We have a rental firm that places machines in mid-range hotels and wants a delivery robot. It takes towels, parcels and room-service bags to guests' doors, rides the lift on its own and shows adverts in the lobby, which pay part of the rent. Units move from hotel to hotel and luggage trolleys hit them, so covers must take a 200 N push. Their technician should change a battery in five minutes with hand tools. We'd build 3,000 a year.

It needs one lockable cabin with a powered door, at least 35 litres, for 50 kg. Drinks will be spilled in it. The door should open within 3 seconds, close with no more than 50 N at its edge, and stand a 300 N pull when locked. The advertising screen is 24 inch, and guests need a touch screen. Keep the robot inside 600 x 600 mm and 1,050 mm high, under 65 kg, and able to turn on the spot in a 700 mm circle. Fully loaded it should do 1 m/s, climb 8 degree ramps a few metres long and cross 8 mm lift sills. A stop button must cut the drives without relying on software. The robot mustn't tip when someone hits it, and staff must then be able to push it aside. It runs six hours on 24 V at 110 W average. The firm's docks touch two strips on the robot's centre line, 62 and 86 mm above the floor, and give 8 A.

Aim for 2,600 euros factory cost. We assemble in house and have a small machine shop. Within a day's drive there are foundries, toolmakers, extruders, sheet-metal and welding shops, plastics and rubber moulders, stampers, gear cutters, platers and board assemblers.

The designer's answer:

**What the ramp, the sill and the lift ask**

I allow 59 kg for the robot, so 109 kg laden, or 1,070 N. An 8 degree ramp asks 1,070 x sin 8° = 149 N, which is 6.3 N m at each of two 170 mm wheels, plus about 0.6 N m of rolling drag. An 8 mm sill must not lift the driven wheels off the floor. For shocks I take three times the static load.

The 700 mm circle puts the driven wheels at mid-length. There the widest corners swing at about 303 mm, a 610 mm circle. With the axle 170 mm further back, the front corners would sweep about 880 mm.

**Cabin above, drive below, screen behind**

A cabin between the wheels would sit lowest, but the suspension leaves only about 160 mm there. That space suits the battery, 150 mm wide. So the base holds drive and battery, an electronics bay, 170 mm high, lies above it, and the cabin stands on top. Its volume is about 0.089 m² x 0.14 m below the sill plus 0.11 m² x 0.265 m above it, close to 40 litres after the corners.

The door takes the front. The 24 inch panel stands upright and is 540 mm tall. On a flank the body's depth shrinks to about 350 mm at the panel's top, which leaves little round its 313 mm width. It goes on the nearly flat rear, where people behind the robot read it. The touch screen slopes on the head.

**Six wheels that all stay down**

With driven wheels fixed to the body between front and rear castors, a front castor on an 8 mm sill lifts the tyres by 8 x 190/332 = 4.6 mm, and the robot stops. Sprung wheels cure that, but a preload that gives grip at 109 kg takes about two thirds of the weight off the castors at 59 kg.

So each side has a rocker with a driven wheel 75 mm behind its pivot and a castor ahead. Two more castors carry the rear. No spring carries weight, and the sharing stays the same at any load. For a load over the axle, driving forward, the tyres take 190/265 x 67/142 = 34 %. The ramp then asks a grip near 0.4.

A rocker swings 8.2 degrees each way, more than an 8 degree ramp can ask, to polyurethane stops. Two hydraulic dampers per rocker slow the nod in a hard stop. The pivots lie well forward, so that by estimate the tyres skid at 0.25 g before the rear castors lift at 0.28 g.

**Wheels with no gearbox**

A gearmotor inboard of each wheel would need the battery's space. I use bought outer-rotor motor sets inside the wheels: 5 N m rated, 13 N m peak. The ramp's 6.9 N m is above the rating, which short ramps allow. At 135 rpm the robot does 1.2 m/s.

Each hub turns on two 6003 bearings. The C45 axle is clamped 40 mm from the tyre's middle: 600 N in a shock x 40 mm, plus 400 N sideways in a skid x 85 mm, makes 58 N m. Over 387 mm³ that is 150 MPa, about half the 305 MPa at which normalised C45 yields. The axle's flats end right at the clamp, so notch and fatigue there have still to be worked out. Drum and cover are die cast in aluminium, since two of each per robot repay the dies. Their bearing seats are turned afterwards in one chucking.

**A door that disappears**

A hinged door swings 300 mm into a corridor and can't stay open on the move. A flat sliding door wastes depth, because the front leans back about 90 mm over the door's height. The door therefore follows the front's arc, 1,093 mm in radius, and drops 15 degrees behind the lower front on four rollers in acetal tracks.

Belts can't follow that arc, so two pinions on one cross shaft drive toothed steel sectors at 67.5 to 1. The door and its sectors weigh about 1.1 kg and need 11 N m about the arc's centre. The worm gearmotor's 0.8 N m gives 46 N m at 85 %. At 75 rpm a stroke takes 2.3 s. The current limit allows 57 N m, or 52 N at the edge, less about 10 N of door weight. A slip clutch lets a hand free itself at 80 N. A sprung solenoid bolt under the right sector locks the shut door without power.

**A frame of sheet and bar**

A 4 mm steel floor plate puts weight low. Eight posts carry the deck above it. In 5 mm aluminium the deck weighs about 2.5 kg, against 7 kg in steel, which matters under the 65 kg limit. A folded channel over each rear castor stiffens it. Four slotted uprights and two side walls carry cabin and door, and the side walls brace them fore and aft.

The cost aim decides the process here: 3,000 a year of so many different sheet parts would not repay stamping dies, so they are laser cut and bent, with few bends each. Profiles are sawn and drilled.

**Covers that trolleys hit**

Thermoformed covers would need cheaper tools, but every hole, lap and boss would be trimmed or bonded on. At 3,000 a year ABS mouldings win, with 3.5 mm walls on the white covers, ribs behind the shells and draft on their bosses. A black band bonds two shells into one flank, which pulls its ball studs out of their grommets once the head cap and two screws at the top are off. The lights are polycarbonate, since they sit where feet and trolleys strike.

The cabin is a one-piece tub with a raised sill, screwed down through sealing washers, so a spilled drink stays in it. A moulded tray walls the power board off from what the castors throw up.

**Power, stopping and seeing**

A 24 V 40 Ah pack holds 960 Wh, or 8.7 hours at 110 W. With 30 Ah a new pack would last 6.5 hours, but one that has lost 10 % only 5.9. Castors and leads leave no room for a larger case, so 56 cells of 5 Ah, 21 mm thick and 70 mm long, stand in six rows of up to ten in one of 150 x 226 x 88 mm. The pack weighs 8 kg. Screens, computers, sensors and lights take about 80 W, which leaves 30 W for driving and losses. Two nickel-plated brass strips on the front skirt meet the dock.

Each of the stop button's two contacts feeds the coil of one of two relays in series, so pressing it cuts wheels and door in hardware. There is no friction brake yet. Relays short the motors if the controller or the supply fails, and open at rest on a level floor so that staff can push the robot.

One lidar looks out through the gap between base and body. A depth camera and five ultrasonic sets look for what its plane misses.

**Leads, assembly and service**

Wheel leads hang in a loop for the rockers' swing. Leads for the upper body rise by two grommeted ways, one at each side, and a trunk climbs a rear upright to the head. Skirts, wheel covers and flanks have coiled leads, so they can stand beside the robot before they are unplugged.

The rocker modules are built on the bench and hung under the deck, which then closes the base. Body floor, uprights, electronics tray and door unit follow, then cabin, body covers, display and head, and last the battery and the skirts. For a battery, the technician removes two screws and the rear skirt, then two thumb screws and the stop they hold, unplugs the pack and slides it out between the rear castors, which must trail straight.

**Check against the brief**

- 50 kg payload: to be tested; only the axle's stress is worked out, and shelf, deck and rockers must follow. Each castor is rated for 50 kg; a front one carries about 21, a rear one about 15.
- Cabin, 35 litres: met, about 40.
- Spilled drinks: to be tested.
- Door time: 2.3 s at full speed; the latch and the slow last 20 mm add to that, so to be tested. Closing force: 42 N estimated, to be tested. 300 N pull on the locked door: to be tested; only the right side has a bolt.
- 24 inch screen and touch screen: met.
- Size, 600 x 600 x 1,050 mm: met, 510 x 520 x 930 mm. Turning circle, 700 mm: met, about 610 mm.
- Mass, under 65 kg: not shown. The 59 kg is a budget before brakes and ballast; all parts have to be added up with them, and the robot weighed.
- 1 m/s: met, 1.2 m/s.
- 8 degree ramp: torque met for short climbs; grip to be tested. 8 mm sill: to be tested; from rest the front castors ask about 295 N and a grip near 0.7, against 2 x 13 / 0.085 = 306 N at the motors' peak, so a run-up or larger castors must be worked out first.
- Riding the lift alone: open; the model has no link to a lift's control yet, and it has to be worked out for the firm's hotels.
- Stop in hardware: met. No tipping: missed, see the weak spots.
- Pushing with the stop pressed: met on level floors, against 2 x 0.6 / 0.085 = 14 N of rolling drag. On a ramp the motors stay shorted until the release switch behind the hatch is turned off, and then it rolls freely, so a safe way to move it there must come with the brakes.
- Six hours: met, 8.7 h at 110 W with a new pack, and 768 / 110 = 7.0 h with one that has lost 20 %; to be tested again with the brakes held open, once they are in. Dock: met, strips on the centre line at 62 and 86 mm, with a 15 A fuse for the 8 A.
- 200 N on covers and five-minute battery change: to be tested.
- 2,600 euros: not costed; parts, tools and assembly have to be priced before release. Laser-cut sheet, parts shared between both sides and bought motor sets serve it.

Weak spots to cure: with its motors shorted, the laden robot creeps down a ramp, at an estimated 0.16 m/s on 10 degrees, so it must not be left there. Each wheel needs a spring-applied brake that closes only when the relays short the motors, and a hand release for a dead robot. With brakes and ballast the robot may reach 65 kg, or 1,130 N laden, so each must hold 1,130 x sin 10° x 0.085 / 2 = 8.3 N m, and its place at a hub that is already full has to be worked out. It has no bumper and no drop sensor, so stairs must be barred in its map. A contact strip round the skirts must open the stop circuit, and drop sensors must see a stair's edge from further off than the laden robot's stopping distance. The strip's give, its way past wheels and charge contacts, and the sensors' places have to be worked out. A steady push on the head, by estimate about 65 N, leans the empty robot on to its stops. Low ballast behind the axle must raise that; its weight and the push that topples the robot have to be worked out and tested, within 65 kg and the ramp's grip. Even all the 6 kg left under that limit, set 225 mm behind the pivots and 800 mm below the push, would add only 59 x 225 / 800 = 17 N, so the place of pivots and castors has to be worked out with it.

The model below still lacks all of this, and can't be released without it.

design.py (build123d, millimetres) builds the pieces and their assembly, and ends with product, the parts list, where each made piece names the folder of its shop programs. Its other words: bodies: what moves as one, the first standing still; joins: how the copies of a body hold; joints: a tree, each at 0 in the pose drawn; stops: copies that meet at the end of a range; couples: gears, screws, belts and cables; followers: pushed along until they touch; rolls: how it runs on the floor; cables: drawn only; order: each copy with the way it comes from, and how far; show: about six seconds of the product at work; along: threaded on before the wire is fixed; bends: pressed aside as the other moves; carries: the load of its use; yearly: how many are made in a year; spec: the ratings, loads, sizes and flows of such a product; drives: what moves each axis; tools: tool points with their payload. Part 1 of 5:

FILE: design.py
"""Hotel delivery robot: one cabin behind a powered door (+y), a 24 inch display at the rear (-y), two hub motors on rockers."""

import math
from collections import namedtuple
from functools import cache

from build123d import *


# ---- Skin. A row is one section: z at the rear and the front, half width, y at the rear and the front, fullness of the rear and the front.
BODY = [(200, 200, 245, -251, 246, 3.1, 2.7), (235, 235, 249, -256, 250, 3.4, 2.7), (275, 275, 249.5, -256.5, 253, 3.9, 2.7),
        (325, 325, 248.5, -253, 255, 4.4, 2.7), (400, 400, 246, -247.5, 254, 4.7, 2.65), (490, 490, 241.5, -241, 245, 5, 2.6),
        (580, 580, 236, -235, 230, 5.2, 2.6), (670, 670, 229.5, -229, 206, 5.5, 2.6), (750, 750, 223, -223, 178, 5.8, 2.6),
        (805, 805, 218, -218, 154, 6, 2.55), (842, 836, 213, -215, 139, 6, 2.5), (872, 856, 205, -213, 127.5, 5.6, 2.5),
        (896, 869, 194, -209, 117, 5, 2.5), (913, 877.5, 182, -201, 107, 4.5, 2.6), (924, 883, 170, -187, 97, 4.1, 2.7),
        (929, 887, 157, -168, 86, 3.8, 2.8)]
BASE = [(z, z, w, -l, l, 3, 3) for z, w, l in ((15, 238, 236), (50, 244.5, 245), (100, 249, 252.5), (150, 251.5, 256), (205, 252.7, 258))]
WALL, TRIM_WALL, SEAM, BOND, DRAFT = 3.5, 2.5, 0.8, 0.1, 0.7
ROOT_R, GATE_RELIEF = 1.5, 12  # the radius inside the corners of mouldings, and the hole that clears a gate's vestige
BODY_BOTTOM, CAP_SEAM = 217, 828
BAND_DEPTH, BAND_WALL = WALL + BOND, 3
LAP, LIP_T, TRIM_SEAT, RIB_H = 4, 1.6, 0.6, 7  # half laps behind the seams, the rings' recess and the shells' ribs
UPPER_RIBS = [(760, -170, 60), (680, -120, 90), (600, -50, 110), (510, 20, 130), (430, 70, 150)]  # z, and y from and to
LOWER_RIBS = [(510, -170, -105), (440, -170, -50), (305, -170, 30)]
# Edges of the diagonal band (y, z), and its hidden laps behind the shells
BAND_TOP = [(-240, 688), (-206, 676), (-137, 636), (-59, 566), (9, 479), (68, 376), (106, 292), (133, 250), (180, BODY_BOTTOM)]
BAND_BOTTOM = [(-245, 633), (-209, 624), (-146, 588), (-101, 545), (-20, 440), (42, 340), (78, 268), (86, 238), (72, BODY_BOTTOM)]
BAND_TOP_LAP = [(-192, 688), (-130, 647), (-50, 574), (19, 486), (79, 382), (117, 299), (143, 258), (192, BODY_BOTTOM)]
BAND_BOTTOM_LAP = [(-190, 598), (-153, 577), (-110, 537), (-30, 433), (32, 334), (64, 264), (58, BODY_BOTTOM)]
BAND_END, BAND_FLARE = 162, (588, 738)
# Tabs that set the shells on the band's laps: y, z, slant, and the play along the slot that takes up shrinkage
UPPER_TABS, LOWER_TABS, TAB_SIZE = [(-133, 641, -36, 0.4), (111, 296, -63, 3)], [(-149, 582, -40, 0.4), (37, 337, -62, 3)], (8, 2, 5)
LENS_ARCS = {"upper": [(-170, 632), (-125, 601), (-78, 555)], "lower": [(-3, 456), (44, 381), (82, 305)]}
LENS_WIDTH, LIGHT_SLOT = 17, 9
# Door surround and its opening (x, z), one half
SURROUND = [(44, 205), (50, 310), (57, 410), (66, 470), (84, 502), (118, 528), (146, 564), (160, 620), (163, 700), (158, 775), (144, 815), (118, 838), (70, 848), (0, 851)]
OPENING = [(0, 548), (50, 550), (95, 563), (122, 596), (133, 650), (134, 710), (130, 768), (116, 799), (84, 816), (0, 822)]
BADGE_Z, BADGE_SIZE, BADGE_DEPTH = 484, (92, 9), 1.2
# Rear display and the service hatch under it
SCREEN_TILT, WINDOW_Z, WINDOW_HALF, WINDOW_CORNER, WINDOW_CROWN = 4, (316, 850), (153, 161, 155), 22, 6
SCREEN = Plane((0, -222, 583), x_dir=(1, 0, 0), z_dir=(0, -math.cos(math.radians(SCREEN_TILT)), math.sin(math.radians(SCREEN_TILT))))
GLASS_T, BEZEL_T, PANEL_SIZE, RAIL_X, RAIL_WIDTH, RAIL_T, RAIL_SCREWS = 3, 2, (313, 540, 12), 118, 30, 5, (-200, 0, 200)
FRAME_T, FRAME_GAP, FRAME_DEPTH = 2.5, 0.2, 0.4
HATCH_HALF, LOCK_Z, LOCK_HOLE, LOCK_SEAT, HATCH_STUD_X, HATCH_STUD_Z = 107, 247, 16, -255.5, 76, (238, 284)
FACET = [(-270, 229), (-246, 319), (-258, 350)]
# Head: the sloping top with the touch glass, the scoop with the stop button, two cameras
TOP_TILT = math.degrees(math.atan2(BODY[-1][0] - BODY[-1][1], BODY[-1][4] - BODY[-1][3]))
TOP = Plane((0, BODY[-1][3], BODY[-1][0]), x_dir=(1, 0, 0), z_dir=(0, math.sin(math.radians(TOP_TILT)), math.cos(math.radians(TOP_TILT))))
TOUCH = Plane(TOP.from_local_coords((0, 159, 0)), x_dir=TOP.x_dir, z_dir=TOP.z_dir)
TOUCH_OUTLINE = [(0, -84), (70, -84), (110, -83), (135, -77), (150, -58), (149, -5), (138, 42), (116, 71), (70, 81), (0, 83)]
TOUCH_GLASS_T, TOUCH_SIZE, TOUCH_V, TOUCH_SEAT, GASKET_SIZE, SPACER_L = 2, (226, 142, 7), -5, 3, (3, 1.5), 5
CAP_SCREWS = [(x, v) for x in (-126, 126) for v in (-52, 30)]
SCOOP_TILT, SCOOP_FLOOR, SCOOP_RIM, SCOOP_RISE, BUTTON_HOLE = 28, 20, 70, 8, 16
SCOOP = Plane((0, -184, 919.5), x_dir=(1, 0, 0), z_dir=(0, -math.sin(math.radians(SCOOP_TILT)), math.cos(math.radians(SCOOP_TILT))))
REAR_CAMERA = Plane((0, -210, 890), x_dir=(1, 0, 0), z_dir=(0, -math.cos(math.radians(13)), math.sin(math.radians(13))))
FRONT_CAMERA = Plane((0, 122, 870), x_dir=(1, 0, 0), z_dir=(0, math.cos(math.radians(15)), math.sin(math.radians(15))))
LENS_D, LENS_DISH, POD_D, MIC_HOLES = 10, 14, 28, [(x, -108) for x in (-52.5, -17.5, 17.5, 52.5)]
# Base
SKIRT_Z, RING_Z, RING_NOTCH = (29, 188), (172, 188), (90, 181)
ARCH_R, ARCH_LAP, DISC_D, DISC_HOLE, DISC_Z = 85, 7, 108, 96, 90
SKIRT_END = [(26, DISC_Z), (26, 176), (70, 194)]  # y and z: behind the ring a skirt ends on a slant, short of where its wall has no draft
SONAR_Z, SONAR_PITCH, SONAR_D, SONAR_HOLE, SLEEVE_D, SONAR_ANGLE, SONAR_AT = 108, 26, 14, 16.5, 17.1, 25, (155, 232)
FRONT_PANEL = [(-92, 60), (-98, 95), (-84, 135), (-30, 149), (50, 152), (100, 152), (122, 146), (130, 120), (118, 72), (80, 48), (-10, 43), (-66, 46)]
PEG_AT, PEG_D, PEG_L = 70, 3, 4  # a peg clocks each front panel about its two sleeves
DEPTH_CAMERA_Z, DEPTH_CAMERA_Y, DEPTH_WINDOW = 132, 249, (84, 20)
CONTACTS, CONTACT_SIZE, CONTACT_STUD_X = [(245.5, 62), (249, 86)], (80, 12, 1.5), 28  # y and z of each charge contact
COVER_T, NECK_INSET, NECK_TOP, NECK_FRONT, NECK_CORNER = 3, 16, 220, 125, 6
COVER_SLOT = (5.7, 4.5)

# ---- Chassis
WHEEL_D, TYRE_W, TRACK = 170, 45, 400
AXLE_Z = WHEEL_D / 2
FLOOR_Z, FLOOR_T, POST_L, POST_D, DECK_T, GAP_POST_L = 33, 4, 124, 12, 5, 55
FLOOR_TOP = FLOOR_Z + FLOOR_T
DECK_Z = FLOOR_TOP + POST_L
DECK_TOP = DECK_Z + DECK_T
SHEET_T, BODY_FLOOR_T, BEND_R = 2, 3, 2
BODY_FLOOR_Z = DECK_TOP + GAP_POST_L
BODY_FLOOR_TOP = BODY_FLOOR_Z + BODY_FLOOR_T
SIDES = (1, -1)


def both(*points):
    """Points at +x and at -x."""
    return [(s * p[0], *p[1:]) for s in SIDES for p in points]


def four(x, y):
    return both((x, y), (x, -y))


# A rocker on each side carries a drive wheel and a front castor. With the two rear castors it shares out weight and payload alike:
# the tyres take 34 to 36 %, and all six wheels stay down on a 10 degree slope. The pivots lie so far forward that the tyres skid,
# at 0.25 g, before the rear castors lift, at 0.28 to 0.33 g laden; a damper at each side of a pivot takes what a floor of more grip adds.
ROCKER_X, ROCKER_W, ROCKER_T, ROCKER_ENDS, PIVOT_Y, CASTOR_H = 125, 70, 20, (-28, 192), 75, 84
PIVOT_Z, ROCKER_TOP = CASTOR_H + ROCKER_T / 2, CASTOR_H + ROCKER_T
PIVOT_D, PIVOT_SPIGOT, BUSH_D, BUSH_L, BUSH_FLANGE, BRACKET_T, BRACKET_L, END_PLAY = 12, 10, 14, 15, 1, 4, 64, 0.3
CHEEK_X = ROCKER_W / 2 + BUSH_FLANGE + END_PLAY
PIVOTS, WEB_SCREWS, WEB_PINS, WEB_PIN_D = both((ROCKER_X, PIVOT_Y)), four(20, 22), both((20, 0)), 5
BUMP_ARM, BUMP_L, BUMP_TIP = 76, 45, 7
BUMP_STOPS = both((ROCKER_X, PIVOT_Y + BUMP_ARM), (ROCKER_X, PIVOT_Y - BUMP_ARM))
BUMP_EDGE = (BUMP_ARM + BUMP_TIP, DECK_Z - BUMP_L - PIVOT_Z)
ROCK = round(math.degrees(math.acos(ROCKER_T / 2 / math.hypot(*BUMP_EDGE)) - math.atan2(*BUMP_EDGE)), 1)  # the foot of a 10 degree ramp asks 7.2
DAMPER_ARM, DAMPER_D, DAMPER_STROKE, DAMPER_THREAD = 50, 12, 20, 17  # it has stroke left when a bump stop is squeezed
FRONT_DAMPERS, REAR_DAMPERS = (both((ROCKER_X, PIVOT_Y + s * DAMPER_ARM)) for s in SIDES)
DAMPERS = FRONT_DAMPERS + REAR_DAMPERS
CLAMP_X, CLAMP_SIZE, CLAMP_SCREW_Y = 21, (25, 50, 10), 16
WEB_POINTS = both(*[(ROCKER_X + u, PIVOT_Y + v) for u, v in WEB_SCREWS])
WEB_POSTS = both(max(WEB_POINTS))  # there a gap post stands for the screw
SIDE_POSTS, REAR_POSTS, FRONT_POSTS = four(200, 98), both((145, -52)), both((61, 205))
BASE_POSTS, GAP_POSTS = SIDE_POSTS + REAR_POSTS + FRONT_POSTS, SIDE_POSTS + REAR_POSTS + WEB_POSTS
FRONT_CASTORS, REAR_CASTORS, CASTOR_D, CASTOR_TRAIL, CASTOR_PLATE, CASTOR_HOLES = both((ROCKER_X, 162)), both((110, -170)), 65, 20, 3, four(23, 23)
CASTORS, CLAMP_SCREWS = FRONT_CASTORS + REAR_CASTORS, four(ROCKER_X + CLAMP_X, CLAMP_SCREW_Y)
# Hub motor, measured outward along the axle from the middle of the tyre
AXLE_D, AXLE_AF, AXLE_BORE, AXLE_ENDS, AXLE_FLAT_END, STATOR_SEAT, LEAD_D = 17, 14, 8.5, (-68, 19), ROCKER_X + ROCKER_W / 2 - TRACK / 2, 20, 6
HUB_BEARINGS, HUB_BEARING = (-23, 9), (17, 35, 10)  # 6003
DRUM_D, DRUM_BORE, DRUM_FLANGE, HUB_PCD, HUB_SCREWS, HUB_FLANGE_T, SEAL_D = 134, 124, 148, 140, 6, 4, 30
BATTERY_SIZE, BATTERY_Y, BATTERY_PLAY, PAD_T, PAD_SQUEEZE, STRAP_Y = (150, 226, 88), -13, 1, 6, 2, (-50, 30)
BATTERY_ENDS = (BATTERY_Y - BATTERY_SIZE[1] / 2, BATTERY_Y + BATTERY_SIZE[1] / 2)
STRAP_SCREWS, THUMB_SCREWS = both((90, STRAP_Y[0] + 12), (90, STRAP_Y[1] - 12)), both((30, BATTERY_ENDS[0] - 15))
THIN_T, GAP_POST_STUD, GAP_POST_THREAD, BUMP_THREAD = 1.5, 12, 14, 8
DRIVER_Y, DRIVER_SIZE = -155, (90, 120, 32)
DRIVER_SCREWS = [(x, DRIVER_Y + y) for x, y in four(38, 53)]
LIDAR_Y = 168
LIDAR_SCREWS = [(x, LIDAR_Y + y) for x, y in four(25, 25)]
LIDAR_SIZE, LIDAR_D, LIDAR_HOLE, BRACKET_SCREWS = (64, 70), 62, 68, [(x, LIDAR_Y + y) for x, y in four(40, 30)]
CAMERA_SIZE, CAMERA_SCREW_X = (90, 25, 25), 22.5
SKIRT_SCREWS, SKIRT_STUDS, WHEEL_COVER_SCREWS, COVER_SCREWS = both((28, 221)), both((90, 216), (222, 120)), four(218, 89), four(180, 158)
CABLE_HOLES, CABLE_HOLE_D = both((135, -92)), 36
# A channel on the deck carries each rear castor's load forward to the rocker's bracket
DECK_RIB_X, DECK_RIB_Y, DECK_RIB_H, DECK_RIB_T, DECK_RIB_TAPER = (71, 169), (-203, 64), 32, 3, (40, 16)
DECK_RIB_TOP, RIB_SCREWS = DECK_TOP + DECK_RIB_T, both(*[(x, y) for x in (87, 153) for y in (-122, -30)])
RIB_WEB_POINTS = [p for p in WEB_POINTS if p[1] < PIVOT_Y]
SPLASH_HALF, SPLASH_Y, SPLASH_H, SPLASH_T, SPLASH_DRAFT, SPLASH_LEAN = 53.5, (103, 228), 60, 2, 1, 4

# ---- Upper frame
PROFILE, UPRIGHT_X, UPRIGHT_Y, HEAD_Z = 20, 187, (-125, 10), 820
HEAD_TOP = HEAD_Z + SHEET_T
UPRIGHTS = both(*[(UPRIGHT_X, y) for y in UPRIGHT_Y])
SIDE_WALL_X = UPRIGHT_X - PROFILE / 2 - SHEET_T
SHELF_TOP, SHELF_Y, RAIL_Z, WALL_BOLTS_Z, TUBE = 396, (-178, 124), 372, (270, 580, 790), 20
FLANK_X, BOSS_Y, BOSS_Z, BOSS_D, BOSS_PILOT = UPRIGHT_X + PROFILE / 2 + TUBE, (-95, -20, 100), (241, RAIL_Z), 8.4, 3.3
GROMMET_HOLE, GROMMET_LIP, GROMMET_L, STUD_NECK, STUD_COLLAR, STUD_THREAD = 10, 1.5, 6, 5.6, 2, 10  # ball studs in rubber grommets hold the flanks and the hatch
BOSS_GAP = GROMMET_LIP + STUD_COLLAR
LUG_T, TOP_LUGS, FOOT_LUG, STEM_SCREWS, BROW_SCREWS, BROW_Z = 3, [(192, -85), (192, -30)], (112, 213), both((20, 226)), both((60, 106)), 834
LUG_W, LUG_TIP, LUG_HEEL, LUG_EDGE, LUG_L, LUG_DRAFT, SHOULDER_D = 14, 8, 6, 10, 90, 0.6, 6
LINER_TOP, LINER_T, LINER_HALF, LINER_REAR, SILL, LINER_SCREWS = 809, 3.5, (171, 143), -172, (116, 541), both((120, -130), (100, 80))
LINER_CORNERS, SILL_CORNER, LINER_FOOT, LINER_GATE = (25, 15, 15), 12, 10, (0, 0)
ROOF_T, SEAL_T, CABIN_LAMP, CABIN_SENSOR = 2.5, 1.5, (0, 10), (0, 90)
SHELF_SCREWS_Y = (-57, 55)
SPEAKERS, SPEAKER_SCREWS, FANS, FAN_SCREWS = both((92, 158)), [(-21, -21), (21, 21)], both((140, 22)), [(-16, -16), (16, 16)]
TRUNK, TRUNK_D, TRUNK_CLIPS_Z = (180, -156), 24, (460, 640)
BRIDGE_X, BRIDGE_WIDTH, BRIDGE_FEET, TOUCH_SCREWS_V, CAPTIVE_HOLE, ACCESS_D = 116, 40, (-102, 70), (-35, 50), 5.6, 10
SCREEN_TAB_Y = -164
TRAY_HALF, TRAY_Y, TRAY_SCREWS = 101, (-235, 104), both((94, -215), (94, 96))
SERVICE_HALF, SERVICE_TOP, SWITCH_X, SWITCH_Z, STANDOFF, BASE_STANDOFF = 90, 294, 45, (246, 275), 8, 10
TRAY_TOP = BODY_FLOOR_TOP + THIN_T
PLUG_L, PLUG_W, STRIP_PLUG, DISC_PLUG = 24, 8, (92, 266), (185, -122)  # in-line plugs: y and z outside a side wall, x and y under the deck

# ---- Door: it runs on an arc about a lateral axis behind the robot
ARC_Y, ARC_Z = -845, 345
DOOR_R, DOOR_SAG, DOOR_HALF, DOOR_T, DOOR_MID, DOOR_SPAN, DOOR_TRAVEL = 1093, 31, 150, 3, 18.2, 16, 15
DOOR_LIP = (280, 5, 1.2)  # length, height and wall of the soft closing edge
ROLLER_R, ROLLER_D, ROLLER_ANGLE, PIN_D, PIN_SPIGOT = 1030, 16, 6.2, 10, 7
MODULE, PINION_TEETH, SECTOR_TEETH, SECTOR_T, PINION_T = 1.5, 20, 1350, 4, 8
SECTOR_R, TRACK_MID = MODULE * SECTOR_TEETH / 2, DOOR_MID - DOOR_TRAVEL / 2
SHAFT_R, SHAFT_D, SHAFT_AF, SHAFT_BEARING, MOTOR_SHAFT = SECTOR_R - MODULE * PINION_TEETH / 2, 10, 8.5, (8, 16, 5), (6, 5.4)  # 688
PINION_X, SHAFT_SHOULDER, DOOR_MAGNET, HALL_R = DOOR_HALF + (SECTOR_T - PINION_T) / 2, SIDE_WALL_X - SHAFT_BEARING[2], (10, 12), 1009
TRACK_H, TRACK_ROOT_R, TRACK_EAR_R, TRACK_EARS, BUFFER_ANGLE = 18.5, 1, 1009, (-12, -3.5, 3.5, 12), 14.6
HALL_ANGLES, HALL_SCREW = (DOOR_MID, DOOR_MID - DOOR_TRAVEL), 9
MOTOR_SCREWS = [(u, v) for u in (-18, -29) for v in (-11, 11)]
# The latch's bolt springs out under the tail of the right sector when the door is shut
LATCH_R, LATCH_ANGLE, LATCH_SIZE, LATCH_SCREWS = 1006, 8.7, (30, 44, 24), [(u, v) for u in (-8, -36) for v in (-8, 8)]
BOLT_X, BOLT_W, BOLT_OUT, BOLT_STROKE, BOLT_PLAY = 151, 8, 12, 10, 1

# ---- Boards and units: centre (x, y), size, pitch of the four screws
BOARD_T = 1.6
POWER_BOARD, CONTROL_BOARD, DOOR_BOARD = ((0, 161), (100, 110), (90, 100)), ((-48, -12), (96, 76), (86, 66)), ((0, 70), (110, 56), (100, 46))
SPLASH_GATE = POWER_BOARD[0]
BRAKE_BOARD, COMPUTER, ANDROID = ((0, 0), (76, 56), (66, 46)), ((-42, -125), (108, 120), (98, 110)), ((0, -20), (130, 90), (120, 80))
POWER_PLUGS = {"battery": (-36, -38), "driver": (38, -38), "charge": (-33, 48), "12 V": (-18, 34), "5 V": (-18, 46), "door": (41, 9), "logic": (41, 22),
               "stop": (0, 48), "control": (26, 48)}
MAIN_FUSE_AT, FUSE_PEG = (-36, -18), 2.4
BRAKE_PLUGS = {"left": (9, -19), "right": (-9, -19), "control": (31, 0)}
CONTROL_PLUGS = {"panel": (-22, -30), "computer": (2, -30), "brake": (25, -30), "sonar": (36, -12), "power": (-26, 30), "door": (-6, 30), "driver": (13, 30), "5 V": (38, 14),
                 "battery": (-37, -12), "right fan": (38, -22), "left fan": (-40, 2)}
DOOR_PLUGS = {"left disc": (-37, -20), "24 V": (-22, -19), "control": (-6, -20), "5 V": (20, -20), "right disc": (37, -20), "sensor": (-45, 0), "lamp": (46, 0),
              "left strip": (-37, 20), "shut": (-23, 20), "open": (-11, 20), "latch": (1, 20), "motor": (16, 20), "right strip": (37, 20)}
CONVERTERS = [((58, -125), (64, 90), (54, 80)), ((58, -12), (64, 90), (54, 80))]


def screw_points(unit):
    (x, y), _, (px, py) = unit
    return [(x + u, y + v) for u, v in four(px / 2, py / 2)]


def on_arc(radius, angle):
    """y and z of a point on the door's arc."""
    return ARC_Y + radius * math.cos(math.radians(angle)), ARC_Z + radius * math.sin(math.radians(angle))


def polar(radius, angle):
    return radius * math.cos(math.radians(angle)), radius * math.sin(math.radians(angle))


def facing(point, way):
    """A place whose z axis points that way."""
    return Plane(point, z_dir=way).location


def sonar_plane(sx, sy, proud=0):
    """The face of an ultrasonic set: at a corner of the base, or at the middle of the rear if sx is 0."""
    angle = math.radians(SONAR_ANGLE * sx)
    way = Vector(math.sin(angle), sy * math.cos(angle), 0)
    point = Vector(sx * SONAR_AT[0], sy * SONAR_AT[1], SONAR_Z) if sx else Vector(0, -253.5, SONAR_Z)
    return Plane(point + way * proud, x_dir=(-way.Y, way.X, 0), z_dir=way)


REAR_SONARS, FRONT_SONARS = [sonar_plane(s, -1) for s in (1, 0, -1)], [sonar_plane(s, 1, TRIM_WALL) for s in SIDES]
LOW = (Align.CENTER, Align.CENTER, Align.MIN)
HIGH = (Align.CENTER, Align.CENTER, Align.MAX)


# ==== The skin, and the tools that the covers are cut from it with
def section_points(row, count=48):
    z_rear, z_front, half, y_rear, y_front, n_rear, n_front = row
    points = []
    for k in range(count):
        across, along = math.sin(2 * math.pi * k / count), -math.cos(2 * math.pi * k / count)
        n = n_front if along > 0 else n_rear
        r = (abs(across) ** n + abs(along) ** n) ** (-1 / n)
        f = (1 + r * along) / 2
        points.append(Vector(half * r * across, y_rear + (y_front - y_rear) * f, z_rear + (z_front - z_rear) * f))
    return points


def lofted(rows, depth, top=None):
    """The solid whose surface lies depth inside the one through the rows. top: the normal of a closed top."""
    rings, wires = [section_points(row) for row in rows], []
    for i, ring in enumerate(rings):
        points = []
        for k, p in enumerate(ring):
            a, b = p - rings[max(i - 1, 0)][k], rings[min(i + 1, len(rings) - 1)][k] - p
            rise = a * (b.length / a.length) + b * (a.length / b.length) if 0 < i < len(rings) - 1 else a + b
            normal = (ring[(k + 1) % len(ring)] - ring[k - 1]).cross(rise).normalized()
            if i == len(rings) - 1 and top:
                normal += top * (1 - normal.dot(top))
            elif i in (0, len(rings) - 1):
                normal = Vector(normal.X, normal.Y, 0)
            points.append(p - normal * depth)
        half, rear, front = len(points) // 2, (points[1] - points[-1]) / 2, (points[len(points) // 2 + 1] - points[len(points) // 2 - 1]) / 2
        sides = ((points[:half + 1], [rear, front]), (points[half:] + points[:1], [front, rear]))
        wires.append(Wire([Edge.make_spline(side, ways, parameters=list(range(half + 1)), scale=False) for side, ways in sides]))
    return Solid.make_loft(wires)


@cache
def skin(depth=0):
    return lofted(BODY, depth, TOP.z_dir)


@cache
def base_skin(depth=0):
    return lofted(BASE, depth)


def sill_room(depth=0):
    """What the sloping sill under the display takes off the skin."""
    with BuildPart() as room:
        with BuildSketch(Plane.YZ):
            Polygon(*[(y + depth, z) for y, z in FACET], (-290, FACET[-1][1]), (-290, FACET[0][1]), align=None)
        extrude(amount=200, both=True)
    return room.part


@cache
def faceted_skin(depth=0):
    """The skin with the sloping sill under the display."""
    with BuildPart() as body:
        add(skin(depth))
        add(sill_room(depth), mode=Mode.SUBTRACT)
    return body.part


def grown(points, by):
    """An outline that runs counterclockwise, moved outward."""
    out = []
    for k, p in enumerate(points):
        way = (Vector(points[min(k + 1, len(points) - 1)]) - Vector(points[max(k - 1, 0)])).normalized()
        out.append((p[0] + by * way.Y if p[0] else 0, p[1] - by * way.X))
    return out


def symmetric(half):
    """The face inside a smooth outline, given by its right half from bottom to top."""
    other = [(-x, y) for x, y in half[::-1] if x]
    with BuildSketch() as outline:
        with BuildLine():
            if half[0][0]:
                Spline(*half, *other)
                Line(other[-1], half[0])
            else:
                Spline(*half, tangents=((1, 0), (-1, 0)), tangent_scalars=(1, 1))
                mirror(about=Plane.YZ)
        make_face()
    return outline.sketch


def window_outline(grow=0, crown=WINDOW_CROWN):
    """The display's window with its arched top, in x and z."""
    (z0, z1), (low, middle, high) = (WINDOW_Z[0] - grow, WINDOW_Z[1] + grow), (w + grow for w in WINDOW_HALF)
    with BuildSketch() as outline:
        with BuildLine():
            Line((-low, z0), (low, z0))
            ThreePointArc((low, z0), (middle, (z0 + z1) / 2), (high, z1))
            ThreePointArc((high, z1), (0, z1 + crown), (-high, z1))
            ThreePointArc((-high, z1), (-middle, (z0 + z1) / 2), (-low, z0))
        make_face()
        fillet(outline.vertices(), WINDOW_CORNER + grow)
    return outline.sketch


def prism(outline, plane, length, mode=Mode.ADD, taper=0):
    """Extrudes an outline from a plane, in the part being built."""
    with BuildSketch(plane) as sketch:
        add(outline)
    extrude(sketch.sketch, amount=length, dir=plane.z_dir, taper=taper, mode=mode)


def block(x, y, z, mode=Mode.ADD):
    """A box between limits, in the part being built."""
    with Locations((sum(x) / 2, sum(y) / 2, sum(z) / 2)):
        Box(abs(x[1] - x[0]), abs(y[1] - y[0]), abs(z[1] - z[0]), mode=mode)


def holes(places, d, length=40, mode=Mode.SUBTRACT):
    """Holes of that length, centred on the places."""
    with Locations(*places):
        Cylinder(d / 2, length, mode=mode)


def turned(profile, axis=Axis.Z, mode=Mode.ADD):
    """Revolves (radius, place along the axis) points about z or x, in the part being built."""
    points = profile if axis == Axis.Z else [(a, r) for r, a in profile]
    with BuildSketch(Plane.XZ if axis == Axis.Z else Plane.XY) as sketch:
        Polygon(*points, align=None)
    revolve(sketch.sketch, axis, mode=mode)


def mirrored(part):
    with BuildPart() as other:
        add(part)
        mirror(about=Plane.YZ, mode=Mode.REPLACE)
    return other.part


@cache
def screw_boss():
    """A cored boss for a ball stud's 4.2 tapping thread, from its seat outward."""
    slope = 45 * math.tan(math.radians(DRAFT))
    with BuildPart() as boss:
        turned([(BOSS_PILOT / 2 + 0.6, 0), (BOSS_D / 2, 0), (BOSS_D / 2 + slope, 45), (BOSS_PILOT / 2 - slope, 45), (BOSS_PILOT / 2, 0.6)])
    return boss.part


@cache
def screw_lug(forked):
    """It stands on z = 0 with its hole at the origin, and thickens toward the wall at +y. A forked one slides under a shoulder screw."""
    with BuildPart() as lug:
        block((-LUG_W / 2, LUG_W / 2), (-LUG_TIP, LUG_L), (0, LUG_T))
        draft(lug.faces().filter_by(Axis.Y, reverse=True), Plane.XZ.offset(-LUG_HEEL), LUG_DRAFT)
        if forked:
            r = SHOULDER_D / 2 + 0.15
            with BuildSketch() as fork:
                Polygon((-r, 0), (-r - 1, -LUG_TIP), (r + 1, -LUG_TIP), (r, 0), align=None)
                Circle(r)
            extrude(fork.sketch, amount=2 * LUG_T, both=True, mode=Mode.SUBTRACT)
    return lug.part


def lugs(points, z, heading, forked=False):
    """Screw lugs that reach the wall along +y (0), +x (-90) or -y (180), in the part being built"""
    with Locations(*[Pos(*p, z) * Rot(0, 0, heading) for p in points]):
        add(screw_lug(forked))


def pierce(points, d):
    """Round holes, in the sketch being built."""
    with Locations(*points):
        Circle(d / 2, mode=Mode.SUBTRACT)


def leaves(surface, line):
    """Where a line leaves a skin."""
    return max((p for p, _ in surface.find_intersection_points(line)), key=line.direction.dot)


def flank_room(inner, bosses, tabs=(), ribs=()):
    """The room inside a flank's cover, less its bosses, tabs and ribs"""
    with BuildPart() as room:
        add(inner)
        with Locations(*[facing((FLANK_X + BOSS_GAP, y, z), (1, 0, 0)) for y, z in bosses]):
            add(screw_boss(), mode=Mode.SUBTRACT)
        for y, z, slant, _ in tabs:
            with BuildSketch(Plane.YZ.offset(leaves(inner, Axis((0, y, z), (1, 0, 0))).X + TAB_SIZE[2])):
                with Locations((y, z)):
                    Rectangle(TAB_SIZE[0] + 0.2, TAB_SIZE[1] + 0.2, rotation=slant)
            extrude(amount=-2 * TAB_SIZE[2], taper=1.2, mode=Mode.SUBTRACT)
        if ribs:
            with BuildPart(mode=Mode.PRIVATE) as blades:
                with BuildSketch(Plane.YZ.offset(255)):
                    for z, rear, front in ribs:
                        with Locations(((rear + front) / 2, z)):
                            Rectangle(front - rear, 2.4)
                extrude(amount=-60, taper=0.55)
                add(skin(WALL + RIB_H), mode=Mode.SUBTRACT)
            add(blades.part, mode=Mode.SUBTRACT)
    return room.part


def arc_slot(points, width):
    with BuildSketch() as outline:
        SlotArc(Edge.make_three_point_arc(*points), width)
    return outline.sketch


# ==== Covers. Each is the part of a skin that lies in its "stock": the solid that bounds it inside and at its edges.
FLANK, FRONT, REAR = Plane.YZ.offset(20), Plane.XZ.offset(-290), Plane.XZ.offset(150)
TONGUE_DEPTH, TONGUE_TOP = WALL - LIP_T, CAP_SEAM + SEAM + LAP


@cache
def surround_room():
    """What shells and cap leave free for the surround and its tongue."""
    with BuildPart() as room:
        prism(symmetric(grown(SURROUND, 2 * SEAM + LAP)), FRONT, 250)
        add(skin(LIP_T), mode=Mode.INTERSECT)
        prism(symmetric(grown(SURROUND, SEAM)), FRONT, 250)
    return room.part


@cache
def upper_shell_skin():
    """Between the display's window and the surround it steps in to a tongue behind the cap's rim"""
    with BuildPart() as step:
        block((-260, 260), (-260, 260), (CAP_SEAM, 950))
        add([skin(TONGUE_DEPTH), surround_room()], mode=Mode.SUBTRACT)
        prism(window_outline(), REAR, 140, Mode.SUBTRACT)
    with BuildPart() as body:
        add(skin())
        add(step.part, mode=Mode.SUBTRACT)
    return body.part


@cache
def upper_shell_stock():
    with BuildPart() as stock:
        with BuildSketch(FLANK):
            with BuildLine():
                Spline(*BAND_TOP)
                Polyline(BAND_TOP[-1], (280, BODY_BOTTOM), (280, TONGUE_TOP), (BAND_TOP[0][0], TONGUE_TOP), BAND_TOP[0])
            make_face()
        extrude(amount=260)
        add(surround_room(), mode=Mode.SUBTRACT)
        prism(window_outline(), REAR, 140, Mode.SUBTRACT)
        with BuildSketch(REAR):  # the corner where the band flares
            with BuildLine():
                ThreePointArc((158, 730), (170, 695), (202, 670))
                Polyline((202, 670), (202, 640), (150, 640), (150, 730), (158, 730))
            make_face()
        extrude(amount=140, mode=Mode.SUBTRACT)
        add(flank_room(skin(WALL), [(BOSS_Y[2], BOSS_Z[1])], UPPER_TABS, UPPER_RIBS), mode=Mode.SUBTRACT)
        lugs(TOP_LUGS, HEAD_TOP, -90)
        lugs([FOOT_LUG], BODY_FLOOR_TOP, -90, forked=True)
    return stock.part


SHELL_LUG_HOLES = [(*p, HEAD_TOP + LUG_T) for p in TOP_LUGS]


@cache
def make_right_upper_shell():
    with BuildPart() as shell:
        add(upper_shell_stock())
        add(upper_shell_skin(), mode=Mode.INTERSECT)
        holes(SHELL_LUG_HOLES, 4.5, 8)
    return shell.part


def make_left_upper_shell():
    return mirrored(make_right_upper_shell())


@cache
def lower_shell_stock():
    with BuildPart() as stock:
        with BuildSketch(Plane.YZ.offset(HATCH_HALF + SEAM / 2)):
            with BuildLine():
                Spline(*BAND_BOTTOM)
                Polyline(BAND_BOTTOM[-1], (-280, BODY_BOTTOM), (-280, BAND_BOTTOM[0][1]), BAND_BOTTOM[0])
            make_face()
        extrude(amount=170)
        prism(window_outline(), REAR, 140, Mode.SUBTRACT)
        with BuildSketch(REAR):  # the corner where the band flares
            with BuildLine():
                ThreePointArc((159, 595), (167, 616), (190, 629))
                Polyline((190, 629), (190, 660), (150, 660), (150, 595), (159, 595))
            make_face()
        extrude(amount=140, mode=Mode.SUBTRACT)
        add(flank_room(faceted_skin(WALL), [(y, z) for y in BOSS_Y[:2] for z in BOSS_Z], LOWER_TABS, LOWER_RIBS), mode=Mode.SUBTRACT)
    return stock.part


@cache
def make_right_lower_shell():
    with BuildPart() as shell:
        add(lower_shell_stock())
        add(faceted_skin(), mode=Mode.INTERSECT)
    return shell.part


def make_left_lower_shell():
    return mirrored(make_right_lower_shell())


@cache
def band_stock():
    low, high = BAND_FLARE
    with BuildPart() as stock:
        with BuildSketch(Plane.YZ.offset(BAND_END)):
            with BuildLine():
                Spline(*BAND_TOP_LAP)
                Spline(*BAND_BOTTOM_LAP)
                Line(BAND_TOP_LAP[-1], BAND_BOTTOM_LAP[-1])
                Polyline(BAND_TOP_LAP[0], (-203, high), (-240, high), (-240, low), (-205, low), BAND_BOTTOM_LAP[0])
            make_face()
            for arc in LENS_ARCS.values():
                add(arc_slot(arc, LIGHT_SLOT), mode=Mode.SUBTRACT)
            for y, z, slant, play in UPPER_TABS + LOWER_TABS:
                with Locations((y, z)):
                    RectangleRounded(TAB_SIZE[0] + play + 0.2, TAB_SIZE[1] + 0.5, 0.4, rotation=slant, mode=Mode.SUBTRACT)
        extrude(amount=110)
        add(flank_room(skin(BAND_DEPTH + BAND_WALL), [(BOSS_Y[2], BOSS_Z[0])]), mode=Mode.SUBTRACT)
    return stock.part


@cache
def make_right_band():
    with BuildPart() as band:
        add(band_stock())
        add(skin(BAND_DEPTH), mode=Mode.INTERSECT)
    return band.part


def make_left_band():
    return mirrored(make_right_band())


LENS_DEPTH = BAND_DEPTH - BOND - TRIM_WALL
STRIP_DEPTH = BAND_DEPTH + BAND_WALL + BOND


@cache
def lens_stock(which):
    with BuildPart() as tongue:  # it enters the band's slot
        prism(arc_slot(LENS_ARCS[which], LIGHT_SLOT - 0.6), Plane.YZ.offset(180), 90)
        add(skin(WALL + 1), mode=Mode.SUBTRACT)
    with BuildPart() as stock:
        prism(arc_slot(LENS_ARCS[which], LENS_WIDTH), Plane.YZ.offset(180), 90)
        add(skin(WALL), mode=Mode.SUBTRACT)
        add(tongue.part)
    return stock.part


@cache
def lens(which):
    with BuildPart() as diffuser:
        add(lens_stock(which))
        add(skin(LENS_DEPTH), mode=Mode.INTERSECT)
    return diffuser.part


def make_right_upper_lens():
    return lens("upper")


def make_right_lower_lens():
    return lens("lower")


def make_left_upper_lens():
    return mirrored(lens("upper"))


def make_left_lower_lens():
    return mirrored(lens("lower"))


@cache
def make_right_light_strip():
    """Flexible LED board behind both slots of a band"""
    with BuildPart() as strip:
        with BuildSketch(Plane.YZ.offset(180)):
            for arc in LENS_ARCS.values():
                add(arc_slot(arc, LENS_WIDTH))
            add(arc_slot([LENS_ARCS["upper"][-1], (-40, 508), LENS_ARCS["lower"][0]], LIGHT_SLOT))
        extrude(amount=90)
        add(skin(STRIP_DEPTH + 1.5), mode=Mode.SUBTRACT)
        add(skin(STRIP_DEPTH), mode=Mode.INTERSECT)
    return strip.part


def make_left_light_strip():
    return mirrored(make_right_light_strip())


def badge_outline(grow=0):
    with BuildSketch() as outline:
        with Locations((0, BADGE_Z)):
            SlotOverall(BADGE_SIZE[0] + 2 * grow, BADGE_SIZE[1] + 2 * grow)
    return outline.sketch


@cache
def surround_skin():
    with BuildPart() as pocket:
        prism(badge_outline(0.3), FRONT, 80)
        add(skin(BADGE_DEPTH), mode=Mode.SUBTRACT)
    with BuildPart() as step:  # down to the tongue behind shells and cap
        block((-200, 200), (45, 285), (BODY_BOTTOM - 11, 865))
        prism(symmetric(SURROUND), FRONT, 250, Mode.SUBTRACT)
        add(skin(TONGUE_DEPTH), mode=Mode.SUBTRACT)
    with BuildPart() as body:
        add(skin())
        add([pocket.part, step.part], mode=Mode.SUBTRACT)
    return body.part


@cache
def surround_stock():
    with BuildPart() as stock:
        prism(symmetric(grown(SURROUND, SEAM + LAP)), FRONT, 250)
        prism(symmetric(OPENING), FRONT, 250, Mode.SUBTRACT)
        block((-60, 60), (0, 300), (190, BODY_BOTTOM), Mode.SUBTRACT)
        add(skin(WALL), mode=Mode.SUBTRACT)
        lugs(STEM_SCREWS, BODY_FLOOR_TOP, 0)
        lugs(BROW_SCREWS, BROW_Z, 0)
    return stock.part


SURROUND_LUG_HOLES = [(*p, BODY_FLOOR_TOP + LUG_T) for p in STEM_SCREWS] + [(*p, BROW_Z + LUG_T) for p in BROW_SCREWS]


def make_door_surround():
    with BuildPart() as surround:
        add(surround_stock())
        add(surround_skin(), mode=Mode.INTERSECT)
        holes(SURROUND_LUG_HOLES, 4.5, 8)
    return surround.part


BADGE_FACE = -0.6


@cache
def badge_stock():
    with BuildPart() as stock:
        prism(badge_outline(), FRONT, 80)
        add(skin(BADGE_DEPTH - BOND), mode=Mode.SUBTRACT)
    return stock.part


def make_badge():
    with BuildPart() as badge:
        add(badge_stock())
        add(skin(BADGE_FACE), mode=Mode.INTERSECT)
    return badge.part


def keyed_hole(d):
    """A panel hole with two flats."""
    with BuildSketch() as outline:
        Circle(d / 2)
        Rectangle(d - 2, d, mode=Mode.INTERSECT)
    return outline.sketch


LOCK = Plane((0, LOCK_SEAT, LOCK_Z), x_dir=(1, 0, 0), z_dir=(0, -1, 0))
HATCH_STUDS = [facing(p, (0, -1, 0)) for p in both(*[(HATCH_STUD_X, TRAY_Y[0], z) for z in HATCH_STUD_Z])]


@cache
def hatch_skin():
    with BuildPart() as body:
        add(faceted_skin())
        with Locations(LOCK):
            Cylinder(10.3, 10, align=LOW, mode=Mode.SUBTRACT)
    return body.part


@cache
def hatch_stock():
    with BuildPart() as room:
        add(faceted_skin(WALL))
        with Locations(*[place * Pos(0, 0, BOSS_GAP) for place in HATCH_STUDS]):
            add(screw_boss(), mode=Mode.SUBTRACT)
        with Locations(LOCK.offset(-WALL - 0.5)):
            Cylinder(12, 10, align=LOW, mode=Mode.SUBTRACT)
    with BuildPart() as stock:
        block((SEAM / 2 - HATCH_HALF, HATCH_HALF - SEAM / 2), (-280, -200), (BODY_BOTTOM, WINDOW_Z[0]))
        add(room.part, mode=Mode.SUBTRACT)
        prism(keyed_hole(LOCK_HOLE + 0.2), LOCK.offset(-10), 20, Mode.SUBTRACT)
    return stock.part


def make_service_hatch():
    with BuildPart() as hatch:
        add(hatch_stock())
        add(hatch_skin(), mode=Mode.INTERSECT)
    return hatch.part


@cache
def cap_body(depth=0):
    """The head with its camera pod, the scoop and the seat of the touch glass: the outside, or the room inside."""
    with BuildPart() as dish:
        turned([(0, 0), (SCOOP_FLOOR, 0), (SCOOP_RIM, SCOOP_RISE), (SCOOP_RIM, 25), (0, 25)])
    with BuildPart() as pod:
        with BuildSketch(FRONT_CAMERA.offset(-depth)):
            Circle(POD_D / 2 - depth)
            with Locations((0, 15)):
                Rectangle(POD_D - 2 * depth, 30)
        extrude(amount=-32)
        fillet(pod.faces().sort_by(Axis(FRONT_CAMERA.origin, FRONT_CAMERA.z_dir))[-1].edges(), 4 - depth)
    with BuildPart() as body:
        add(skin(depth))
        add(pod.part)
        with Locations(SCOOP.offset(-depth)):
            add(dish.part, mode=Mode.SUBTRACT)
        with BuildSketch(TOUCH.offset(-TOUCH_SEAT - depth)):
            add(symmetric(grown(TOUCH_OUTLINE, 0.5 + 0.6 * depth)))
        extrude(amount=15, dir=(0, 0, 1), mode=Mode.SUBTRACT)
    return body.part


TOUCH_BACK = TOUCH_GLASS_T + BOND + TOUCH_SIZE[2]
BRIDGE_DEPTH = TOUCH_BACK + SPACER_L
BRIDGE_TOP = TOUCH.offset(-BRIDGE_DEPTH)


@cache
def cap_stock():
    with BuildPart() as rebate:  # for the shells' tongues
        block((-240, 240), (-240, 170), (CAP_SEAM, TONGUE_TOP + SEAM))
        add(skin(LIP_T), mode=Mode.INTERSECT)
    with BuildPart() as pads:  # they stand on the bridges
        with Locations(*[BRIDGE_TOP.from_local_coords(p) - (0, 0, 2) for p in CAP_SCREWS]):
            Cone(4.8, 5, BRIDGE_DEPTH - TOUCH_SEAT, align=LOW)
        split(bisect_by=BRIDGE_TOP)
    with BuildPart() as stock:
        block((-240, 240), (-240, 170), (CAP_SEAM + SEAM, 950))
        prism(window_outline(), REAR, 140, Mode.SUBTRACT)
        for room in (surround_room(), rebate.part, cap_body(WALL)):
            add(room, mode=Mode.SUBTRACT)
        add(pads.part)
        with BuildSketch(TOUCH.offset(-TOUCH_SEAT - WALL / 2)):
            with Locations((0, TOUCH_V)):
                RectangleRounded(TOUCH_SIZE[0] + 3, TOUCH_SIZE[1] + 3, 3)
        extrude(amount=8, dir=(0, 0, 1), both=True, mode=Mode.SUBTRACT)
    return stock.part


def countersunk(plane, points, d, head, length):
    """Holes with a 90 degree countersink that is head wide at the plane."""
    with BuildPart() as cutter:
        turned([(0, 2), (head / 2 + 2, 2), (d / 2, (d - head) / 2), (d / 2, -length), (0, -length)])
    with Locations(*[plane.location * Pos(*p) for p in points]):
        add(cutter.part, mode=Mode.SUBTRACT)


def make_head_cap():
    with BuildPart() as cap:
        add(cap_stock())
        add(cap_body(), mode=Mode.INTERSECT)
        countersunk(TOUCH.offset(-TOUCH_SEAT), CAP_SCREWS, 4.5, 9.4, BRIDGE_DEPTH)
        countersunk(REAR_CAMERA, [(0, 0)], LENS_D + 0.1, LENS_DISH, 8)
        holes([FRONT_CAMERA], LENS_D + 0.1, 10)
        holes([SCOOP], BUTTON_HOLE + 0.5, 12)  # for the stop button
        holes([TOUCH.location * Pos(*p) for p in MIC_HOLES], 1.5, 10)
    return cap.part


def sonar_holes(planes):
    return [plane.location * Pos(s * SONAR_PITCH / 2, 0) for plane in planes for s in SIDES]


@cache
def wheel_arches():
    """The room between the skirt's halves."""
    half = [*SKIRT_END, (SKIRT_END[-1][0], 220)]
    with BuildPart() as room:
        with BuildSketch(Plane.YZ):
            Polygon(*half, *[(-y, z) for y, z in half[::-1]], align=None)
            with Locations((0, DISC_Z)):
                Circle(ARCH_R)
        extrude(amount=300, both=True)
    return room.part


@cache
def skirt_stock(end):
    """The front (1) or the rear (-1) half of the skirt."""
    with BuildPart() as stock:
        block((-270, 270), (end * SEAM / 2, end * 280), SKIRT_Z)
        add(wheel_arches(), mode=Mode.SUBTRACT)
        add(base_skin(WALL), mode=Mode.SUBTRACT)
        for points, z, forked in ((SKIRT_SCREWS, FLOOR_Z, False), (SKIRT_STUDS, DECK_Z, True)):  # it slides on, and two screws at its lower rim keep it
            lugs([(x, end * y) for x, y in points], z - LUG_T, 90 - 90 * end, forked)
        if end > 0:
            with BuildSketch(FRONT):
                with Locations((0, DEPTH_CAMERA_Z)):
                    SlotOverall(*DEPTH_WINDOW)
            extrude(amount=60, mode=Mode.SUBTRACT)
            for y, z in CONTACTS:  # flat pads behind the charge contacts
                with BuildSketch(Plane.XZ.offset(WALL - y)):
                    with Locations((0, z)):
                        SlotOverall(CONTACT_SIZE[0] + 4, CONTACT_SIZE[1] + 4)
                extrude(amount=-10)
                holes([facing((x, y, z), (0, 1, 0)) for x, in both((CONTACT_STUD_X,))], 3.4, 20)
    return stock.part


def ring_notch():
    """Its outline in x and z."""
    half, z = RING_NOTCH
    return [(-half - 15, RING_Z[0] - 3), (half + 15, RING_Z[0] - 3), (half - 15, z), (15 - half, z)]


@cache
def ring_zone(end, grow=0, over=0):
    """Where a half of the ring lies: grow moves its lower edge down, over its top and its ends out."""
    with BuildPart() as zone:
        block((-270, 270), (end * (SEAM / 2 - over), end * 280), (RING_Z[0] - grow, RING_Z[1] + over))
        if end > 0:  # it narrows over the depth camera
            with BuildSketch(FRONT):
                with Locations((0, -grow)):
                    Polygon(*ring_notch(), align=None)
            extrude(amount=80, mode=Mode.SUBTRACT)
    return zone.part


@cache
def skirt_skin(end):
    with BuildPart() as recess:  # for the ring
        add(ring_zone(end, 0.2, 15))
        add(base_skin(TRIM_SEAT), mode=Mode.SUBTRACT)
    with BuildPart() as body:
        add(base_skin())
        add(recess.part, mode=Mode.SUBTRACT)
        for y, z in CONTACTS if end > 0 else []:
            with BuildSketch(Plane.XZ.offset(-y)):
                with Locations((0, z)):
                    SlotOverall(CONTACT_SIZE[0] + 0.6, CONTACT_SIZE[1] + 0.6)
            extrude(amount=-12, mode=Mode.SUBTRACT)
    return body.part


def skirt_lug_holes(end):
    return [(x, end * y, FLOOR_Z) for x, y in SKIRT_SCREWS]


PANEL_PEGS = [plane.location * Pos(s * PEG_AT, 0) for s, plane in zip(SIDES, FRONT_SONARS)]


def make_front_skirt():
    with BuildPart() as skirt:
        add(skirt_stock(1))
        add(skirt_skin(1), mode=Mode.INTERSECT)
        holes(skirt_lug_holes(1), 4.5, 8)
        holes(sonar_holes(FRONT_SONARS), SONAR_HOLE, 20)
        holes(PANEL_PEGS, PEG_D + 0.4, 60)
    return skirt.part


def make_rear_skirt():
    with BuildPart() as skirt:
        add(skirt_stock(-1))
        add(skirt_skin(-1), mode=Mode.INTERSECT)
        holes(skirt_lug_holes(-1), 4.5, 8)
        holes(sonar_holes(REAR_SONARS), SONAR_HOLE, 20)
    return skirt.part


TRIM_FACE, RING_BACK = -BOND - TRIM_WALL, TRIM_SEAT - BOND


@cache
def ring_stock(end):
    with BuildPart() as stock:
        add(ring_zone(end))
        add(base_skin(RING_BACK), mode=Mode.SUBTRACT)
    return stock.part


def ring_half(end):
    with BuildPart() as ring:
        add(ring_stock(end))
        add(base_skin(TRIM_FACE), mode=Mode.INTERSECT)
    return ring.part


def make_front_ring():
    return ring_half(1)


def make_rear_ring():
    return ring_half(-1)

@cache
def front_panel_stock():
    face = FRONT_SONARS[0]
    with BuildPart() as stock:
        with BuildSketch(face.offset(20)):
            with BuildLine():
                Spline(*[(-u, z - SONAR_Z) for u, z in FRONT_PANEL], periodic=True)
            make_face()
            with Locations(*both((SONAR_PITCH / 2, 0))):
                Circle(SLEEVE_D / 2 + 0.2, mode=Mode.SUBTRACT)
        extrude(amount=-150, dir=face.z_dir)
        add(base_skin(-BOND), mode=Mode.SUBTRACT)
        with Locations(facing(leaves(base_skin(), Axis(PANEL_PEGS[0].position, face.z_dir)) - face.z_dir * PEG_L, face.z_dir)):
            Cone(PEG_D / 2 - 0.2, PEG_D / 2 + 0.1, PEG_L + 2, align=LOW)
    return stock.part


@cache
def make_right_front_panel():
    with BuildPart() as panel:
        add(front_panel_stock())
        add(base_skin(TRIM_FACE), mode=Mode.INTERSECT)
    return panel.part


def make_left_front_panel():
    return mirrored(make_right_front_panel())


@cache
def wheel_cover_stock():
    with BuildPart() as stock:
        with BuildSketch(Plane.YZ.offset(200)):
            with Locations((0, DISC_Z)):
                Circle(ARCH_R + ARCH_LAP)
                Rectangle(2 * (ARCH_R + ARCH_LAP + 6), DISC_Z, align=(Align.CENTER, Align.MAX))
            with Locations((0, SKIRT_Z[0])):
                Rectangle(300, 60, align=(Align.CENTER, Align.MAX), mode=Mode.SUBTRACT)
            with Locations((0, DISC_Z)):
                Circle(DISC_HOLE / 2, mode=Mode.SUBTRACT)
        extrude(amount=70)
        add(base_skin(BAND_DEPTH + BAND_WALL), mode=Mode.SUBTRACT)
        lugs(WHEEL_COVER_SCREWS[:2], FLOOR_Z - LUG_T, -90)
    return stock.part


def make_wheel_cover():
    with BuildPart() as cover:
        add(wheel_cover_stock())
        add(base_skin(BAND_DEPTH), mode=Mode.INTERSECT)
        holes([(*p, FLOOR_Z) for p in WHEEL_COVER_SCREWS[:2]], 4.5, 8)
    return cover.part


def disc_stock(depth=WALL, d=DISC_D, bore=0):
    with BuildPart() as stock:
        with BuildSketch(Plane.YZ.offset(200)):
            with Locations((0, DISC_Z)):
                Circle(d / 2)
                if bore:
                    Circle(bore / 2, mode=Mode.SUBTRACT)
        extrude(amount=70)
        add(base_skin(depth), mode=Mode.SUBTRACT)
    return stock.part


@cache
def side_disc_stock():
    with BuildPart() as stock:
        add(disc_stock())
        add(disc_stock(WALL + 2, DISC_HOLE - 0.5, DISC_HOLE - 3.5))  # a spigot in the wheel cover
    return stock.part


def make_side_disc():
    with BuildPart() as disc:
        add(side_disc_stock())
        add(base_skin(LENS_DEPTH), mode=Mode.INTERSECT)
    return disc.part


def make_disc_light():
    """Round flexible LED board behind the disc"""
    with BuildPart() as light:
        add(disc_stock(STRIP_DEPTH + 1.5))
        add(base_skin(STRIP_DEPTH), mode=Mode.INTERSECT)
    return light.part


def plan(half_width, half_length, arcs=6):
    """The base's rounded square, as arcs."""
    points = [(p.X, p.Y) for p in section_points((0, 0, half_width, -half_length, half_length, 3, 3), 8 * arcs)]
    with BuildSketch() as outline:
        with BuildLine():
            for k in range(0, len(points), 2):
                ThreePointArc(points[k], points[k + 1], points[(k + 2) % len(points)])
        make_face()
    return outline.sketch


COVER_Z, COVER_HALF = SKIRT_Z[1] + 0.2, (252.5, 257.5)


@cache
def cover_body(depth=0):
    """The base cover with the neck that closes the gap behind the lidar: the outside, or the room inside."""
    half, length = (h - NECK_INSET - depth for h in COVER_HALF)
    front, brim, sections = NECK_FRONT - depth, COVER_Z + COVER_T - depth, []
    for z, lean in ((COVER_Z - 1, 0), (NECK_TOP - depth, 1)):
        with BuildSketch(Plane.XY.offset(z)) as neck:
            add(plan(half - lean, length - lean))
            with Locations((0, front - lean)):
                Rectangle(600, 200, align=(Align.CENTER, Align.MIN), mode=Mode.SUBTRACT)
            fillet(neck.vertices().group_by(Axis.Y)[-1], NECK_CORNER - depth)
        sections.append(neck.sketch)
    with BuildPart() as body:
        loft(sections, ruled=True)
        fillet(body.faces().sort_by(Axis.Z)[-1].edges(), ROOT_R + COVER_T - depth)
        block((-275, 275), (-280, 280), (DECK_TOP - 10, brim))
        fillet(body.faces().filter_by(Axis.Z).sort_by(Axis.Z)[1].inner_wires()[0].edges(), ROOT_R + depth)
        for x, y in COVER_SCREWS:  # wells for its screws
            wall = depth * 0.7
            with Locations((x, y, DECK_TOP + COVER_T - depth)):
                Cone(4.6 + wall, 5.6 + wall, 60, align=LOW, mode=Mode.SUBTRACT)
    return body.part


@cache
def cover_stock():
    with BuildPart() as stock:
        prism(plan(*COVER_HALF), Plane.XY.offset(DECK_TOP - 5), 70)
        add(cover_body(COVER_T), mode=Mode.SUBTRACT)
        with BuildSketch(Plane.XY.offset(DECK_TOP)):  # slots that point at the middle take up shrinkage and keep it centred
            with Locations(*[Pos(x, y) * Rot(0, 0, math.degrees(math.atan2(y, x))) for x, y in COVER_SCREWS]):
                SlotOverall(*COVER_SLOT)
        extrude(amount=5, both=True, mode=Mode.SUBTRACT)
        holes([(0, LIDAR_Y, COVER_Z)], LIDAR_HOLE, 10)
        holes([(*p, NECK_TOP) for p in GAP_POSTS], 15, 10)
        holes([(*p, NECK_TOP) for p in CABLE_HOLES], CABLE_HOLE_D + 8, 10)
        holes([(*p, NECK_TOP) for p in FANS], 40, 10)
        holes([(*p, NECK_TOP) for p in UPRIGHTS + TRAY_SCREWS], 14, 10)
    return stock.part


def make_base_cover():
    with BuildPart() as cover:
        add(cover_stock())
        add(cover_body(), mode=Mode.INTERSECT)
    return cover.part


@cache
def splash_body(depth=0):
    """The tray round the power board, run on past its rim and its open front: the outside, or the room inside."""
    with BuildPart() as body:
        with BuildSketch(Plane.XY.offset(FLOOR_TOP + depth)):
            with Locations((0, SPLASH_Y[0] + depth)):
                RectangleRounded(2 * (SPLASH_HALF - depth), 200, 4 - depth, align=(Align.CENTER, Align.MIN))
        extrude(amount=2 * SPLASH_H)
        draft(body.faces().sort_by(Axis.Z)[1:-1], Plane.XY.offset(FLOOR_TOP), -SPLASH_DRAFT)
        fillet(body.faces().sort_by(Axis.Z)[0].edges(), 3 - depth)
    return body.part


def splash_room():
    """Up to the tray's rim and its leaning front edges."""
    front, top = SPLASH_Y[1], FLOOR_TOP + SPLASH_H
    with BuildPart() as room:
        with BuildSketch(Plane.YZ):
            Polygon((0, FLOOR_TOP), (front, FLOOR_TOP), (front - SPLASH_LEAN, top), (0, top), align=None)
        extrude(amount=2 * SPLASH_HALF, both=True)
    return room.part


def make_splash_tray():
    """It walls the power board off from the castors' wells and from the floor plate. The board holds it down by four sleeves"""
    with BuildPart() as tray:
        add(splash_body())
        add(splash_body(SPLASH_T), mode=Mode.SUBTRACT)
        add(splash_room(), mode=Mode.INTERSECT)
        with Locations(*[(*p, FLOOR_TOP) for p in screw_points(POWER_BOARD)]):
            Cone(3.9, 3.7, POWER_Z - FLOOR_TOP, align=LOW)
            Cone(2.3, 2.4, POWER_Z - FLOOR_TOP, align=LOW, mode=Mode.SUBTRACT)
        with Locations(*[(*p, FLOOR_TOP) for p in SKIRT_SCREWS]):
            Cone(3, 3.1, SPLASH_T, align=LOW, mode=Mode.SUBTRACT)
    return tray.part


def make_display_glass():
    """It is no wider than the window's middle, so the bands' ends stand clear of its edge."""
    with BuildPart() as glass:
        with BuildSketch():
            with Locations((0, -SCREEN.origin.Z)):
                add(window_outline(1))
            Rectangle(2 * WINDOW_HALF[1], WINDOW_Z[1], mode=Mode.INTERSECT)
        extrude(amount=-GLASS_T)
    return glass.part


@cache
def frame_stock():
    with BuildPart() as stock:
        prism(window_outline(-FRAME_GAP), REAR, 140)
        prism(window_outline(-FRAME_GAP - FRAME_T, crown=1), REAR, 140, Mode.SUBTRACT)
        split(bisect_by=SCREEN.offset(BOND))
    return stock.part


def make_display_frame():
    """Black rubber lines the window, from the flat glass out to the curved covers."""
    with BuildPart() as frame:
        add(frame_stock())
        add(faceted_skin(FRAME_DEPTH), mode=Mode.INTERSECT)
    return frame.part


def make_touch_gasket():
    """Foam tape under the rim of the touch glass"""
    with BuildPart() as gasket:
        prism(symmetric(grown(TOUCH_OUTLINE, -0.5)), Plane.XY, GASKET_SIZE[1])
        prism(symmetric(grown(TOUCH_OUTLINE, -0.5 - GASKET_SIZE[0])), Plane.XY, GASKET_SIZE[1], Mode.SUBTRACT)
    return gasket.part


def make_touch_glass():
    with BuildPart() as glass:
        prism(symmetric(TOUCH_OUTLINE), Plane.XY, TOUCH_GLASS_T)
    return glass.part


def door_face(depth=0):
    """The door's crown: (x, radius) from edge to edge."""
    return [(x, DOOR_R - DOOR_SAG * abs(x / DOOR_HALF) ** 2.6 - depth * (1 + 0.14 * abs(x / DOOR_HALF) ** 3)) for x in range(-DOOR_HALF, DOOR_HALF + 1, 25)]


def door_section(outer, inner):
    """The face between two depths under the door's crown."""
    outside, inside = door_face(outer), door_face(inner)
    with BuildSketch() as section:
        with BuildLine():
            Spline(*outside)
            Spline(*inside)
            Line(outside[0], inside[0])
            Line(outside[-1], inside[-1])
        make_face()
    return section.sketch


def swept_on_arc(sketch, span, mode=Mode.ADD, middle=0):
    """Revolves a section in x and radius about the door's axis, evenly to both sides of an angle from +y."""
    revolve(sketch.rotate(Axis.X, middle - span / 2), Axis.X, span, mode=mode)


FLANGE_R = ROLLER_R - 9
ROLLER_POINTS = [polar(ROLLER_R, s * ROLLER_ANGLE) for s in SIDES]
